We build trolleys, medical carts and kitchen units, and fit four swivel caster wheels to each.
We want one unbraked caster for all of them, fit for wet rooms.

1. Volume is 200,000 casters a year. Aim for a price of 3.50 euros each, delivered.
2. It is screwed under a flat pad, 65 mm square. The carts have M6 threads on squares anywhere from 38 to 48 mm. The screws go in from below, with 12 mm washers. Nothing may stand above the mounting face.
3. Floor to mounting face is 100 mm, plus or minus 1 mm, unloaded, to match carts in service.
4. It swings all the way round, either way, and trails by itself when the cart is pushed. Nothing may reach further than 70 mm from the swivel axis.
5. It carries 75 kg at a slow walk, 3 km/h, and 150 kg at rest, with nothing yielding. A loaded cart weighs 225 kg and may stand on three casters.
6. The wheel may sink no more than 2 mm into a 20 mm lift-door gap.
7. At 75 kg, on a hard level floor, 30 N keeps it rolling.
8. Up-and-down play in a new swivel is 0.3 mm at most, so that empty carts don't rattle.
9. Carts are washed down daily with water and mild detergent, and used from -20 to +60 °C. We accept no rust stains, no marks on the floor, and no hair or thread wound into the wheel's running parts.
10. A worn wheel can be changed on the cart with ordinary hand tools. Nothing may shake loose on tiles.
11. Mass is 0.35 kg at most, since staff lift carts over sills.

## Design

**Wheel size and trail**

Height is fixed at 100 mm, so wheel and swivel share it. Over a 20 mm gap a 50 mm wheel sinks 25 − √(25² − 10²) = 2.1 mm, which is too much. A 75 mm wheel sinks 37.5 − √(37.5² − 10²) = 1.4 mm, and leaves 25 mm above it for the swivel. I take 75 mm.

The fork trails because the axle sits behind the swivel axis. With this wheel the 70 mm limit would allow an offset of 32.5 mm, but the tilting moment grows with it. I choose 24 mm. The wheel then sweeps 24 + 37.5 = 61.5 mm, and 75 kg, or 736 N, tilts the head with 736 × 0.024 = 17.7 N m. At rest the moment is twice that.

**A load that hangs outside its bearing**

A single ball row would need a radius above 24 mm to stand under this load. The screws forbid it: on the 38 mm square a washer reaches in to 38/√2 − 6 = 20.9 mm from the axis. One row would also part when the cart is lifted. So the fork's crown runs between two rows.

The upper row has 18 balls of 4.5 mm at 13.5 mm radius, and the lower has 32 of 3 mm at 16 mm. If each row carried its share at its outermost ball, the lower would pull with 736 × (24 − 13.5)/(13.5 + 16) = 262 N and the upper press with 998 N. The real loads spread round the rows and add up to more.

Turned and hardened rings would carry this best, but they add machined pieces to a 3.50 euro caster. I coin the tracks straight into the pressings. Their radius is only 0.025 mm larger than the ball's, which spreads the contact.

**Two grooves in one sheet**

A groove pressed into one face of a sheet is a bulge on the other, so the two rows can't share a radius. With the lower row further out, the crown dips under one row and arches over the other. The ball centres lie 5.8 mm apart: the two track radii, 2.275 and 1.525 mm, plus 2 mm of sheet.

**Closing the head without squeezing the balls**

A centre bolt and nut could set the play, but could also lose it on tiles. I use a hollow rivet. If it closed on the balls, the riveting force would set the play, so a race cup reaches up through the crown's 24 mm hole and seats on the plate. The rivet clamps those two sheets face to face. The fork keeps 0.05 mm of play each way, 0.1 mm in all. On plate and cup, seat and track are coined on the same face, which keeps their thickness scatter out of the play. The fork's tracks lie on opposite faces, so its thickness still counts.

**Screws on any square from 38 to 48 mm**

Four diagonal slots, 6.3 mm wide, cover the range. The outer screw square plus a washer gives the plate's width: 48 + 12 = 60 mm. The 6 mm corners are concentric with the outermost washers.

Outside the balls the plate dips into a ring channel, which closes to 0.9 mm above the crown, holding grease and keeping coarse dirt out. An even channel would put the inner washers on its bend. At each slot its floor therefore rises, and on the diagonal the flat underside starts at 20.9 mm from the axis. The price is a 3 mm opening at those four places.

The plate's centre lies 2.5 mm below the mounting face. The rivet's head is 2.3 mm high, so it stays 0.2 mm under the pad.

**Stainless sheet, drawn**

Plated steel would wear bare at the tracks and under the screws, and then rust. Stainless 304 needs no plating; the dearer 316 isn't justified by mild detergent at this price.

A fork welded from cut parts needs little tooling, but a weld and its cleaning on every piece. At 200,000 a year I draw it from one blank, with an anneal between draws, then coin the tracks, trim, and pierce the axle holes in line. The round front skirt ties the legs together. At rest each 2 mm leg takes 736 N on the 6 mm bolt: 736/(6 × 2) = 61 MPa.

Three-millimetre sheet would stiffen the head. Plate and fork hold roughly 9,000 mm² of sheet, so the extra millimetre adds 9,000 × 0.0079 = 71 g. That takes the estimated 0.31 kg past the limit.

**A wheel that comes out as one unit**

A plain bore on a 10 mm axle drags with about 0.2 × 736 × 5/37.5 = 20 N, which leaves only 10 N for the tread. I buy a sealed stainless ball bearing, 10 × 26 × 8 mm. The next smaller common size, 8 × 22 × 7, has a static rating near 1.37 kN, below the 1.47 kN at rest.

The centre is polypropylene, moulded round the bearing, with a 3 mm web and 15 ribs on each face. The tread is grey thermoplastic rubber of 87 Shore A, moulded over the rim. It bonds to polypropylene and needs no separate tyre or glue. Its crown keeps the contact patch narrow when the fork swings.

A ground stainless sleeve is pressed through the bearing, and an M6 × 45 bolt clamps the legs on its ends, so no plastic is under bolt tension. Taken alone, with the load at mid-span, the sleeve sees 1,472 × 29.6/4 = 10,900 N mm on a section modulus of 84 mm³, or 130 MPa.

A moulded guard on each side stands still inside the turning rim, with a gap of 0.6 to 0.8 mm. Thread must pass this gap before it reaches the bearing's seals. A nylon-ring lock nut holds the bolt. A riveted axle would be cheaper, but the wheel couldn't be changed.

**Putting it together**

The head is built upside down: rivet, plate, greased upper balls, fork, greased lower balls, cup. An orbital riveter then spreads the rivet's tail, and turning and play are checked. Separately, the sleeve goes through the moulded wheel's bearing and a guard is pressed on each end. The wheel slides between the legs, then come bolt and nut.

**Check against the brief**

1. Price: not costed. Pieces, rings, assembly and delivery have to be added up against the 3.50 euros before release. The rivet, 304 and overmoulding serve it.
2. Mounting: met as drawn. The plate is 60 mm square on a 65 mm pad, and nothing stands above its face. Whether the 0.2 mm over the rivet's head covers the spread of seat and head has still to be worked out. On the 38 mm square the washer's edge rides on the start of the bend, which holds it less than 0.1 mm off the flat.
3. Height: 100 mm unloaded as drawn, in the middle of the 99 to 101 mm allowed. The summed tolerances of plate, fork and tread aren't worked out yet.
4. Swing: met, full circle at 61.5 mm of the 70 mm allowed. Ease of trailing is to be tested.
5. Load: missed, read strictly. At 75 kg I estimate 1,650 to 2,000 MPa under the worst upper ball. Coined 304 begins to yield below that, so the tracks bed in and play grows a little. At 150 kg the edge of the crown's hole reaches an estimated 480 MPa and relies on cold work, as do rivet, plate and cup in a hard kerb knock. That hardening has still to be measured, and must be shown to cover these stresses: annealed 304 yields near 210 MPa, so doing without it would take 2 × √(480/210) = 3.0 mm sheet, which is too heavy. All four tracks need hardened stainless rings, and rings and balls must be hard enough for the 2,000 × ∛2 = 2,520 MPa that 150 kg can bring. The rings' section, their seats in the pressings and the height of each row have still to be worked out. The rings raise the price, and will resist rust no better than the balls. The polypropylene centre isn't shown to hold either: its stress and creep under 150 kg at up to +60 °C must be calculated.
6. Lift gap: not shown under load. The wheel's shape takes 1.4 mm of the 2 mm, which leaves 0.6 mm for the tread's give; that is to be tested.
7. Push: to be tested; the tread decides it.
8. Play: 0.1 mm as drawn; production spread, to which the thickness of each ring will add, is to be tested.
9. Washing, temperature, marks and thread: to be tested. The swivel has no seal, only the channel and grease, and its hardened 420 balls resist rust less well than 304. If they stain, the swivel needs a seal, or balls and rings of a hardened stainless that rusts less.
10. Wheel change: met, with two 10 mm spanners. Hold on tiles is to be tested. The bolt's tip passes the nut by 45 − 33.6 − 6 = 5.4 mm; an M6 × 40 would pass it by only 0.4 mm, which is less than one thread, and a lost nut frees the wheel.
11. Mass: estimated 0.31 kg, which leaves 40 g for the rings; to be weighed with them.

Two more compromises remain. The sleeve is exactly as long as the gap between the legs, so the legs must spring to take up tolerance. The tread's gate sits on its visible seam, because a thin hidden one would freeze before the tread has set.

The model that follows still has the coined tracks. I won't release it until hardened rings have replaced them and the hardening of the pressings and rivet has been measured.

design.py (build123d, millimetres) builds the pieces and their assembly, and ends with product, the parts list, where each made piece names the folder of its shop programs. Its other words: bodies: what moves as one, the first standing still; joins: how the copies of a body hold; joints: a tree, each at 0 in the pose drawn; rolls: how it runs on the floor; order: each copy with the way it comes from, and how far; show: about six seconds of the product at work; stands: false if it is held, hung or bolted down; mounted: what a wall, door or bench holds; set: formed after fitting; along: threaded on before the wire is fixed; part_of: the larger machine; carries: the load of its use; yearly: how many are made in a year; spec: the ratings, loads, sizes and flows of such a product.

FILE: design.py
"""Stainless swivel caster with a top plate, two ball rows and a 75 mm rubber-tyred wheel."""
from math import asin, atan2, cos, dist, radians, sin, sqrt, tan

from build123d import *


HEIGHT = 100
OFFSET = 24
WHEEL_R = 37.5

# Swivel: the pressings are drawn at their height above the floor
UPPER_BALL, UPPER_COUNT, UPPER_ROW = 4.5, 18, (13.5, 95)  # row: radius and height
LOWER_BALL, LOWER_COUNT, LOWER_ROW = 3, 32, (16, 89.76)  # outside the upper row, so that each runs in a groove with two flanks
BALL_PLAY = 0.025  # to each track, which is greased
UPPER_TRACK = UPPER_BALL / 2 + BALL_PLAY
LOWER_TRACK = LOWER_BALL / 2 + BALL_PLAY

# A pressing's form is its upper face from the axis outward, bend by bend:
# (r, z) of the bend's centre and its radius, + in a valley, - on a crest, 0 at an end.

# Top plate
PLATE_W, PLATE_T, PLATE_CORNER = 60, 2, 6
SLOT_W, SLOT_IN, SLOT_OUT = 6.3, 38, 48  # M6 screws on squares of 38 to 48
SEAT_Z, SEAT_R, SEAT_BEND = 97.5, 9.3, 1.5  # the rivet's seat
CHANNEL_Z, CHANNEL_WALL = 95.5, 0.5  # the channel's floor, and the straight between its bends
CHANNEL_BEND, FLANGE_BEND = 2, 1.5  # inner radii
RELIEF_Z, RELIEF_FADE = 98.3, 7  # at each slot the floor rises and the wall draws in, to seat an ISO 4017 M6 head on an ISO 7089 washer

# Fork
FORK_T, FORK_W, SKIRT_R, CREASE_R = 2, 33.6, 22, 5
DECK_Z, DECK_END, CROWN_FOOT = 87.5, 22, 0.8
DECK_EDGE = 3  # one radius all round the deck, not pinched at the creases and rear corners
TAPER_H, TAPER = 10, 3
TIP_R, REAR_EDGE, FRONT_EDGE = 7.6, [(DECK_END, DECK_Z), (31.2, 65), (32.6, 42)], [(15, 34), (-0.6, 48), (-18, 72.5)]
NOSE_Z, CROWN_HOLE, AXLE_HOLE = 76, 24, 6.4
SLUG_Z, SLUG_R, SLUG_BEND = 94.2, 9.4, 4  # the crown's middle, pierced out after drawing
LEG_IN = FORK_W / 2 - FORK_T
CROWN_FORM = [
    (0, SLUG_Z, 0),
    (SLUG_R, SLUG_Z - SLUG_BEND, -SLUG_BEND),
    (*UPPER_ROW, UPPER_TRACK),
    (*LOWER_ROW, -LOWER_TRACK - FORK_T),
    (LOWER_ROW[0] + LOWER_TRACK + FORK_T, DECK_Z - DECK_EDGE, 0),
]

# Race cup: its neck seats on the plate. Seat and track are coined on one face of each, and so set the swivel's play
CUP_T, CUP_D, NECK_R, NECK_BEND = 2, 34, 8.2, 2.8
CUP_FLARE, CUP_RUN_OUT = (13.6, 92.2, 2.5), 97
CUP_TOP = SEAT_Z - PLATE_T
CUP_FORM = [
    (0, CUP_TOP, 0),
    (NECK_R, CUP_TOP - NECK_BEND, -NECK_BEND),
    CUP_FLARE,
    (*LOWER_ROW, LOWER_TRACK),
    (CUP_D, CUP_RUN_OUT, 0),
]

# Rivet, as set: its tail clamps the cup on the plate, and its shank has swollen tight in both holes
HEAD_D, HEAD_H, HEAD_RIM, RIVET_BORE, MOUTH_R = 23, 2.3, 0.9, 10, 1.2
RIVET_HOLE, TAIL_D, TAIL_H = 14, 17, 2
HEAD_TOP = SEAT_Z + HEAD_H
HEAD_CORNERS = [(RIVET_BORE / 2, HEAD_TOP), (HEAD_D / 2, HEAD_TOP), (HEAD_D / 2, HEAD_TOP - HEAD_RIM), (SEAT_R, SEAT_Z)]
HEAD_RADII = [MOUTH_R, 0.6, 0.5, 1]

# Wheel: z is along the axle
BEARING_BORE, BEARING_D, BEARING_W, INNER_RING_D = 10, 26, 8, 15.1  # sealed stainless ball bearing 6000
HUB_R, HUB_W, LIP_R, WEB_T = 16, 15, 11.8, 3  # the hub's lips lock the outer ring
SPOKE_T, SPOKE_W, SPOKE_COUNT = 2.2, 17, 15  # ribs from hub to rim, staggered on the two faces of the web
POCKET_R, POCKET_CORNER, POCKET_FOOT = 25.2, 2, 0.8  # between the ribs
RIM_R, RIM_IN, RIM_W, WHEEL_W = 29.2, 25.3, 24, 25
KEY_R, KEY_W = 31.2, 1.8  # keys the tread to the rim
TREAD_CROWN, SHOULDER_R, SIDE_LEAN, TREAD_LAND = 22, 6, 19, 0.6
SEAM_W, SEAM_H = 0.4, 0.05  # the mould's line round the crown
DRAFT_ANGLE = 0.8
DRAFT = tan(radians(DRAFT_ANGLE))

# Thread guard
GUARD_R, GUARD_T, GUARD_EDGE_Z, GUARD_FLAT = 24.5, 2, 12.6, 7
GUARD_LIP_Z, BOSS_D, BOSS_MOUTH = 9.7, 14, 10.4
GRIP_D, GRIP_L = 9.92, 3  # pressed on the sleeve, up to the bearing
GUARD_Z = LEG_IN - 0.1  # short of the sleeve's end, so that the leg lands on steel
RIB_T, RIB_L, RIB_H, RIB_COUNT = 1.2, 6, 4, 4

# Axle
SLEEVE_D, SLEEVE_BORE, SLEEVE_CHAMFER = 10.01, 6.2, 0.3  # 10 m5, pressed into the bearing; the bolt clamps the legs against its ends
BOLT_D, BOLT_L, BOLT_HEAD, HEX_AF = 6, 45, 4, 10  # ISO 4017 M6 x 45
NUT_H, NUT_HEX, COLLAR_D, NUT_TURN = 6, 4, 9.8, 25  # DIN 985 M6
COLLAR_BORE, INSERT_D, INSERT_H = 7.8, 8.6, 1.5  # the nylon ring grips the thread, and is drawn at the bolt's diameter

ON_BASE = (Align.CENTER, Align.CENTER, Align.MIN)


def contour(bends, depth=0):
    """A form's bends joined by their tangents, `depth` under its upper face."""
    lines = []
    for (r0, z0, a), (r1, z1, b) in zip(bends, bends[1:]):
        slope = atan2(z1 - z0, r1 - r0) - asin((b - a) / dist((r0, z0), (r1, z1)))
        down = Vector(sin(slope), -cos(slope))
        lines.append(Edge.make_line(Vector(r0, z0) + down * (a + depth), Vector(r1, z1) + down * (b + depth)))
    return Wire(lines + [Edge.make_tangent_arc(a @ 1, a % 1, b @ 0) for a, b in zip(lines, lines[1:])])


def under(bends, depth=0, floor=DECK_Z - 6):
    """All that lies under a contour, turned about the swivel axis."""
    with BuildPart() as body:
        with BuildSketch(Plane.XZ):
            with BuildLine():
                face = contour(bends, depth)
                add(face)
                inner, outer = sorted((face @ 0, face @ 1), key=lambda p: p.X)
                Polyline(inner, (0, floor), (outer.X, floor), outer)
            make_face()
        revolve()
    return body.part


def level(sketch, y):
    """The corners of a section at one height, from the axis outward."""
    return sketch.vertices().filter_by_position(Axis.Y, y - 0.05, y + 0.05).sort_by(Axis.X)


def plate_form(floor):
    """The plate's form where its channel's floor lies at that height."""
    ring, flange, z = UPPER_TRACK + PLATE_T, FLANGE_BEND + PLATE_T, floor + CHANNEL_BEND
    channel_r = UPPER_ROW[0] + sqrt((ring + CHANNEL_BEND) ** 2 + CHANNEL_WALL**2 - (z - UPPER_ROW[1]) ** 2)
    flange_r = channel_r + sqrt((flange + CHANNEL_BEND) ** 2 + CHANNEL_WALL**2 - (z - HEIGHT + flange) ** 2)
    return [(1, SEAT_Z, 0), (SEAT_R, SEAT_Z + SEAT_BEND, SEAT_BEND), (*UPPER_ROW, -ring),
            (channel_r, z, CHANNEL_BEND), (flange_r, HEIGHT - flange, -flange), (PLATE_W, HEIGHT, 0)]


def plate_body():
    """The plate as pressed and not yet trimmed: a quarter is lofted through one relief, and patterned."""
    with BuildPart() as quarter:
        for angle in range(0, 91, 5):
            form = plate_form(CHANNEL_Z + (RELIEF_Z - CHANNEL_Z) * sin(radians(2 * angle)) ** RELIEF_FADE)
            with BuildSketch(Plane.XZ.rotated((0, 0, angle))):
                with BuildLine():
                    add([contour(form), contour(form, PLATE_T)])
                    for r, z, _ in (form[0], form[-1]):
                        Line((r, z), (r, z - PLATE_T))
                make_face()
        loft()
    skin = quarter.faces() - quarter.faces().filter_by(GeomType.PLANE)
    return Solid(Shell([place * face for place in PolarLocations(0, 4) for face in skin]))


def make_top_plate():
    with BuildPart() as plate:
        add(plate_body())
        with BuildSketch():
            RectangleRounded(PLATE_W, PLATE_W, PLATE_CORNER)
            Circle(RIVET_HOLE / 2, mode=Mode.SUBTRACT)
            with PolarLocations((SLOT_IN + SLOT_OUT) / 2 / sqrt(2), 4, 45):
                SlotCenterToCenter((SLOT_OUT - SLOT_IN) / sqrt(2), SLOT_W, mode=Mode.SUBTRACT)
        extrude(amount=HEIGHT, mode=Mode.INTERSECT)
    return plate.part


def fork_body(depth=0, floor=20, rear=45):
    """The fork as drawn and not yet trimmed: its outside, or the room `depth` inside it."""
    crown = under(CROWN_FORM, depth)
    with BuildPart() as body:
        with BuildSketch(Plane.XY.offset(DECK_Z - TAPER_H)) as plan:
            Circle(SKIRT_R - depth)
            Rectangle(rear, FORK_W - 2 * depth, align=(Align.MIN, Align.CENTER))
            fillet(plan.vertices().filter_by_position(Axis.X, 1, SKIRT_R), CREASE_R + depth)
        extrude(plan.sketch, amount=floor - DECK_Z + TAPER_H)
        extrude(plan.sketch, amount=TAPER_H - depth, taper=TAPER)
        fillet(body.edges().group_by(Axis.Z)[-1].sort_by(Axis.X)[:-1], DECK_EDGE - depth)
        add(crown)
        fillet(body.edges(Select.NEW), CROWN_FOOT + depth)
    return body.part


def make_fork():
    outside, inside = fork_body(), fork_body(FORK_T)
    with BuildPart() as fork:
        add(outside)
        add(inside, mode=Mode.SUBTRACT)
        with BuildSketch(Plane.XZ):
            with BuildLine():
                rear = ThreePointArc(REAR_EDGE)
                front = ThreePointArc(FRONT_EDGE)
                Spline(rear @ 1, (OFFSET, WHEEL_R - TIP_R), front @ 0, tangents=(rear % 1, front % 0))
                nose = TangentArc(front @ 1, (-SKIRT_R - 1, NOSE_Z), tangent=front % 1)
                Polyline(nose @ 1, (-SKIRT_R - 1, HEIGHT), (DECK_END, HEIGHT), rear @ 0)
            make_face()
            with Locations((OFFSET, WHEEL_R)):
                Circle(AXLE_HOLE / 2, mode=Mode.SUBTRACT)
        extrude(amount=FORK_W, both=True, mode=Mode.INTERSECT)
        with Locations((0, 0, HEIGHT)):
            Hole(CROWN_HOLE / 2, HEIGHT - DECK_Z)
    return fork.part


def make_race_cup():
    with BuildPart() as cup:
        add(under(CUP_FORM))
        add(under(CUP_FORM, CUP_T), mode=Mode.SUBTRACT)
        with BuildSketch():
            Circle(CUP_D / 2)
            Circle(RIVET_HOLE / 2, mode=Mode.SUBTRACT)
        extrude(amount=HEIGHT, mode=Mode.INTERSECT)
    return cup.part


def make_rivet():
    bore, shank, tail, grip = RIVET_BORE / 2, RIVET_HOLE / 2, TAIL_D / 2, CUP_TOP - CUP_T
    with BuildPart() as rivet:
        with BuildSketch(Plane.XZ):
            with BuildLine():
                FilletPolyline(*HEAD_CORNERS, (shank, SEAT_Z), (shank, grip), (tail, grip), (tail, grip - TAIL_H), (bore, grip - TAIL_H),
                               radius=(*HEAD_RADII, 0.1, 0.1, 0.5, 1.2, MOUTH_R), close=True)
            make_face()
        revolve()
    return rivet.part


def make_ball(d):
    with BuildPart() as ball:
        Sphere(d / 2)
    return ball.part


def make_ring(outside, bore, width):
    with BuildPart() as ring:
        Cylinder(outside / 2, width, align=ON_BASE)
        Hole(bore / 2)
    return ring.part


def make_axle_sleeve():
    with BuildPart() as sleeve:
        add(make_ring(SLEEVE_D, SLEEVE_BORE, 2 * LEG_IN))
        chamfer(sleeve.edges().filter_by(GeomType.CIRCLE).group_by(SortBy.RADIUS)[-1], SLEEVE_CHAMFER)
    return sleeve.part


def make_wheel_centre():
    web, hub, spoke, face, key = WEB_T / 2, HUB_W / 2, SPOKE_W / 2, WHEEL_W / 2, KEY_W / 2
    with BuildPart() as centre:
        with BuildSketch(Plane.XZ) as half:
            Polygon((BEARING_D / 2, 0), (BEARING_D / 2, BEARING_W / 2), (LIP_R, BEARING_W / 2), (LIP_R + 0.2, hub), (HUB_R + 0.5, hub),
                    (RIM_IN - (face - spoke) * DRAFT, spoke), (RIM_IN, face), (RIM_R, RIM_W / 2),
                    (RIM_R + RIM_W / 2 * DRAFT, key), (KEY_R, key), (KEY_R, 0), align=None)
            fillet(level(half, spoke), 1.5)
            fillet(level(half, key), 0.6)
            mirror(about=Plane.XZ)
        revolve()
        with BuildSketch(Plane.XY.offset(face), Plane.XY.rotated((0, 180, 0)).offset(face)) as pockets:
            Circle(POCKET_R)
            Circle(HUB_R, mode=Mode.SUBTRACT)
            with PolarLocations(0, SPOKE_COUNT):
                Rectangle(RIM_R, SPOKE_T, align=(Align.MIN, Align.CENTER), mode=Mode.SUBTRACT)
            fillet(pockets.vertices(), POCKET_CORNER)
        extrude(amount=web - face, taper=DRAFT_ANGLE, mode=Mode.SUBTRACT)
        fillet([edge for edge in centre.edges() if abs(abs(edge.center().Z) - web) < 0.01], POCKET_FOOT)
    return centre.part


def make_tread():
    centre, side = make_wheel_centre(), RIM_W / 2
    flank = [(RIM_R - 1, side), (RIM_R + TREAD_LAND, side), (WHEEL_R, side - (WHEEL_R - RIM_R - TREAD_LAND) * tan(radians(SIDE_LEAN)))]
    with BuildPart() as tread:
        with BuildSketch(Plane.XZ) as section:
            with Locations((WHEEL_R - SEAM_H - TREAD_CROWN, 0)):
                Circle(TREAD_CROWN)
            Polygon(*[(r, -z) for r, z in flank], *flank[::-1], align=None, mode=Mode.INTERSECT)
            fillet(section.vertices().filter_by_position(Axis.X, KEY_R, WHEEL_R - 1), SHOULDER_R)
            with Locations((WHEEL_R, 0)):
                Rectangle(SEAM_W, SEAM_W, align=(Align.MAX, Align.CENTER))
        revolve()
        add(centre, mode=Mode.SUBTRACT)
    return tread.part


def make_thread_guard():
    bore, boss, foot, lip = GRIP_D / 2, BOSS_D / 2, BEARING_W / 2, GUARD_R - GUARD_T
    lean = (GUARD_Z - foot) * DRAFT
    with BuildPart() as guard:
        with BuildSketch(Plane.XZ) as section:
            Polygon((bore, GUARD_Z), (bore, GUARD_Z - GRIP_L), (BOSS_MOUTH / 2, foot), (boss, foot), (boss + lean, GUARD_Z - GUARD_T),
                    (lip, GUARD_EDGE_Z - GUARD_T), (lip + lean, GUARD_LIP_Z), (GUARD_R + lean, GUARD_LIP_Z),
                    (GUARD_R, GUARD_EDGE_Z), (GUARD_FLAT, GUARD_Z), align=None)
            fillet(section.vertices().filter_by_position(Axis.Y, GUARD_LIP_Z + 0.5, GUARD_Z - 1), 0.8)
        revolve()
        with BuildSketch(Plane.XY.offset(GUARD_Z - GUARD_T + 0.5)):
            with PolarLocations(bore + 1, RIB_COUNT):
                Rectangle(RIB_L, RIB_T, align=(Align.MIN, Align.CENTER))
        extrude(amount=-RIB_H, taper=DRAFT_ANGLE)
        fillet(guard.edges(Select.NEW), 0.6)
    return guard.part


def hexagon(height):
    with BuildPart() as block:
        Cylinder(HEX_AF * 0.6, height, align=ON_BASE)
        chamfer(block.edges().filter_by(GeomType.CIRCLE), HEX_AF * 0.1)
        with BuildSketch():
            RegularPolygon(HEX_AF / 2, 6, major_radius=False)
        extrude(amount=height, mode=Mode.INTERSECT)
    return block.part


def make_axle_bolt():
    with BuildPart() as bolt:
        add(hexagon(BOLT_HEAD))
        Cylinder(BOLT_D / 2, BOLT_L, align=(Align.CENTER, Align.CENTER, Align.MAX))
        chamfer(bolt.edges().sort_by(Axis.Z)[0], 0.6)
    return bolt.part


def make_lock_nut():
    with BuildPart() as nut:
        Cylinder(COLLAR_D / 2, NUT_H, align=ON_BASE)
        fillet(nut.edges().sort_by(Axis.Z)[-1], 0.9)
        add(hexagon(NUT_HEX))
        with Locations((0, 0, NUT_H)):
            CounterBoreHole(BOLT_D / 2, COLLAR_BORE / 2, NUT_H - NUT_HEX)
        with Locations((0, 0, NUT_HEX)):
            Cylinder(INSERT_D / 2, INSERT_H, align=ON_BASE, mode=Mode.SUBTRACT)
    return nut.part


if __name__ == "__main__":
    upper_ball, lower_ball, guard = make_ball(UPPER_BALL), make_ball(LOWER_BALL), make_thread_guard()
    axle = Location((OFFSET, 0, WHEEL_R), (90, 0, 0))
    bearing = axle * Pos(Z=-BEARING_W / 2)
    nut = axle * Location((0, 0, FORK_W / 2), NUT_TURN)
    assembly = Compound(children=[
        Location() * make_top_plate(),  # Top plate-1
        Location() * make_rivet(),  # Rivet-1
        Location() * make_race_cup(),  # Race cup-1
        Location() * make_fork(),  # Fork-1
        *[Pos(Z=UPPER_ROW[1]) * place * upper_ball for place in PolarLocations(UPPER_ROW[0], UPPER_COUNT)],  # Upper ball
        *[Pos(Z=LOWER_ROW[1]) * place * lower_ball for place in PolarLocations(LOWER_ROW[0], LOWER_COUNT)],  # Lower ball
        axle * make_wheel_centre(),  # Wheel centre-1
        axle * make_tread(),  # Tread-1
        bearing * make_ring(BEARING_D, INNER_RING_D + 0.5, BEARING_W),  # Bearing outer ring-1
        bearing * make_ring(INNER_RING_D, BEARING_BORE, BEARING_W),  # Bearing inner ring-1
        axle * Pos(Z=-LEG_IN) * make_axle_sleeve(),  # Axle sleeve-1
        axle * guard,  # Thread guard-1
        axle * Rot(180, 0, 0) * guard,  # Thread guard-2
        axle * Location((0, 0, -FORK_W / 2), (180, 0, 0)) * make_axle_bolt(),  # Axle bolt-1
        nut * make_lock_nut(),  # Lock nut-1
        nut * Pos(Z=NUT_HEX) * make_ring(INSERT_D, BOLT_D, INSERT_H),  # Nut insert-1
    ])

UPPER_BALLS = [f"Upper ball-{n + 1}" for n in range(UPPER_COUNT)]
LOWER_BALLS = [f"Lower ball-{n + 1}" for n in range(LOWER_COUNT)]
STAINLESS = {"material": "stainless steel 304", "finish": "stainless steel"}
LOCK_NUT = "DIN 985 M6 A2 lock nut"

product = {
    "name": "Stainless swivel caster, 75 mm",
    "yearly": 200000,
    "pieces": {
        # The ball tracks in plate, cup and fork are not quenched: they only work-harden in the press
        "Top plate": {"folder": "top_plate", **STAINLESS},
        "Race cup": {"folder": "race_cup", **STAINLESS},
        "Fork": {"folder": "fork", **STAINLESS, "finish": "polished stainless steel"},
        "Rivet": {"folder": "rivet", **STAINLESS, "set": True},
        "Axle sleeve": {"folder": "axle_sleeve", **STAINLESS},
        "Wheel centre": {"folder": "wheel_centre", "material": "PP", "finish": "#aeb2b6 plastic"},  # impact copolymer, for -20 C
        "Tread": {"folder": "tread", "material": "TPE", "finish": "#66696e rubber"},  # PP and EPDM compound, 87 Shore A
        "Thread guard": {"folder": "thread_guard", "material": "PP", "finish": "#a4a8ac plastic"},
        "Upper ball": {"bought": f"BALL {UPPER_BALL}", "material": "stainless steel 420"},
        "Lower ball": {"bought": f"BALL {LOWER_BALL}", "material": "stainless steel 420"},
        "Bearing outer ring": {"bought": "BEARING 6000", "material": "stainless steel 420"},
        "Bearing inner ring": {"bought": "BEARING 6000", "material": "stainless steel 420"},
        "Axle bolt": {"bought": "ISO4017 M6x45", **STAINLESS},
        "Lock nut": {"bought": LOCK_NUT, **STAINLESS, "threads": [{"male": False, "d": BOLT_D, "pitch": 1, "from": [0, 0, 0], "to": [0, 0, NUT_HEX]}]},
        "Nut insert": {"bought": LOCK_NUT, "material": "PA6", "finish": "#15152e plastic"},
    },
    "bodies": {
        "plate": ["Top plate-1", "Rivet-1", "Race cup-1"],
        "fork": ["Fork-1", *UPPER_BALLS, *LOWER_BALLS, "Axle sleeve-1", "Bearing inner ring-1", "Thread guard-1", "Thread guard-2", "Axle bolt-1", "Lock nut-1", "Nut insert-1"],
        "wheel": ["Wheel centre-1", "Tread-1", "Bearing outer ring-1"],
    },
    "joins": [
        ["Rivet-1", "Race cup-1", "stake"],
        ["Rivet-1", "Top plate-1", "stake"],  # between the head and the cup
        ["Axle sleeve-1", "Bearing inner ring-1", "press"],
        ["Thread guard-1", "Axle sleeve-1", "press"],
        ["Thread guard-2", "Axle sleeve-1", "press"],
        ["Wheel centre-1", "Bearing outer ring-1", "overmould"],
        ["Tread-1", "Wheel centre-1", "overmould"],
    ],
    "joints": [
        {"name": "swivel", "type": "hinge", "on": "plate", "moves": "fork", "at": [0, 0, UPPER_ROW[1]], "axis": [0, 0, 1]},
        {"name": "wheel", "type": "hinge", "on": "fork", "moves": "wheel", "at": [OFFSET, 0, WHEEL_R], "axis": [0, 1, 0]},
    ],
    "rolls": {"along": [-1, 0, 0], "wheels": [["wheel", "Tread-1"]]},
    "order": [
        # The head is built upside down, over the rivet, which is closed once the cup sits on the plate
        {"put": ["Rivet-1"]},
        {"put": ["Top plate-1"], "from": [0, 0, -1], "travel": 15},
        *[{"put": UPPER_BALLS[n::2], "from": [0, 0, -1], "travel": 15} for n in (0, 1)],
        {"put": ["Fork-1"], "from": [0, 0, -1], "travel": 15},
        *[{"put": LOWER_BALLS[n::2], "from": [0, 0, -1], "travel": 65} for n in (0, 1)],
        {"put": ["Race cup-1"], "from": [0, 0, -1], "travel": 70},
        {"group": "wheel", "steps": [
            {"put": ["Bearing outer ring-1", "Bearing inner ring-1"]},
            {"put": ["Wheel centre-1"], "from": [0, 1, 0], "travel": 30},  # not pushed on, but moulded round the bearing
            {"put": ["Tread-1"], "from": [0, 1, 0], "travel": 30},  # not pushed on, but moulded over the rim
            {"put": ["Axle sleeve-1"], "from": [0, 1, 0], "travel": 35},
            {"put": ["Thread guard-1"], "from": [0, -1, 0], "travel": 20},
            {"put": ["Thread guard-2"], "from": [0, 1, 0], "travel": 20},
        ]},
        {"put": ["@wheel"], "from": [1, 0, 0], "travel": 55},
        {"put": ["Axle bolt-1"], "from": [0, 1, 0], "travel": 50},
        {"put": ["Lock nut-1", "Nut insert-1"], "from": [0, -1, 0], "travel": 17},
    ],
    "show": [
        {"move": {"roll": 120}, "seconds": 2},
        {"move": {"swivel": 360}, "seconds": 3},
        {"move": {"roll": 240}, "seconds": 1.5},
    ],
    "stands": False,
    "mounted": ["Top plate-1"],
    "part_of": "trolley",
    "carries": [{"on": ["Tread-1"], "newtons": 736, "way": [0, 0, 1]}],  # 75 kg rolling
    "spec": {
        "size": [PLATE_W / 2 + OFFSET + WHEEL_R, PLATE_W, HEIGHT],
        "mates": [["Top plate-1", f"holes {SLOT_IN}"], ["Top plate-1", f"holes {SLOT_OUT}"]],
        "loads": [{"on": "Tread-1", "newtons": 1472, "way": [0, 0, 1], "at": [OFFSET, 0, 0]}],  # 150 kg at rest
    },
}
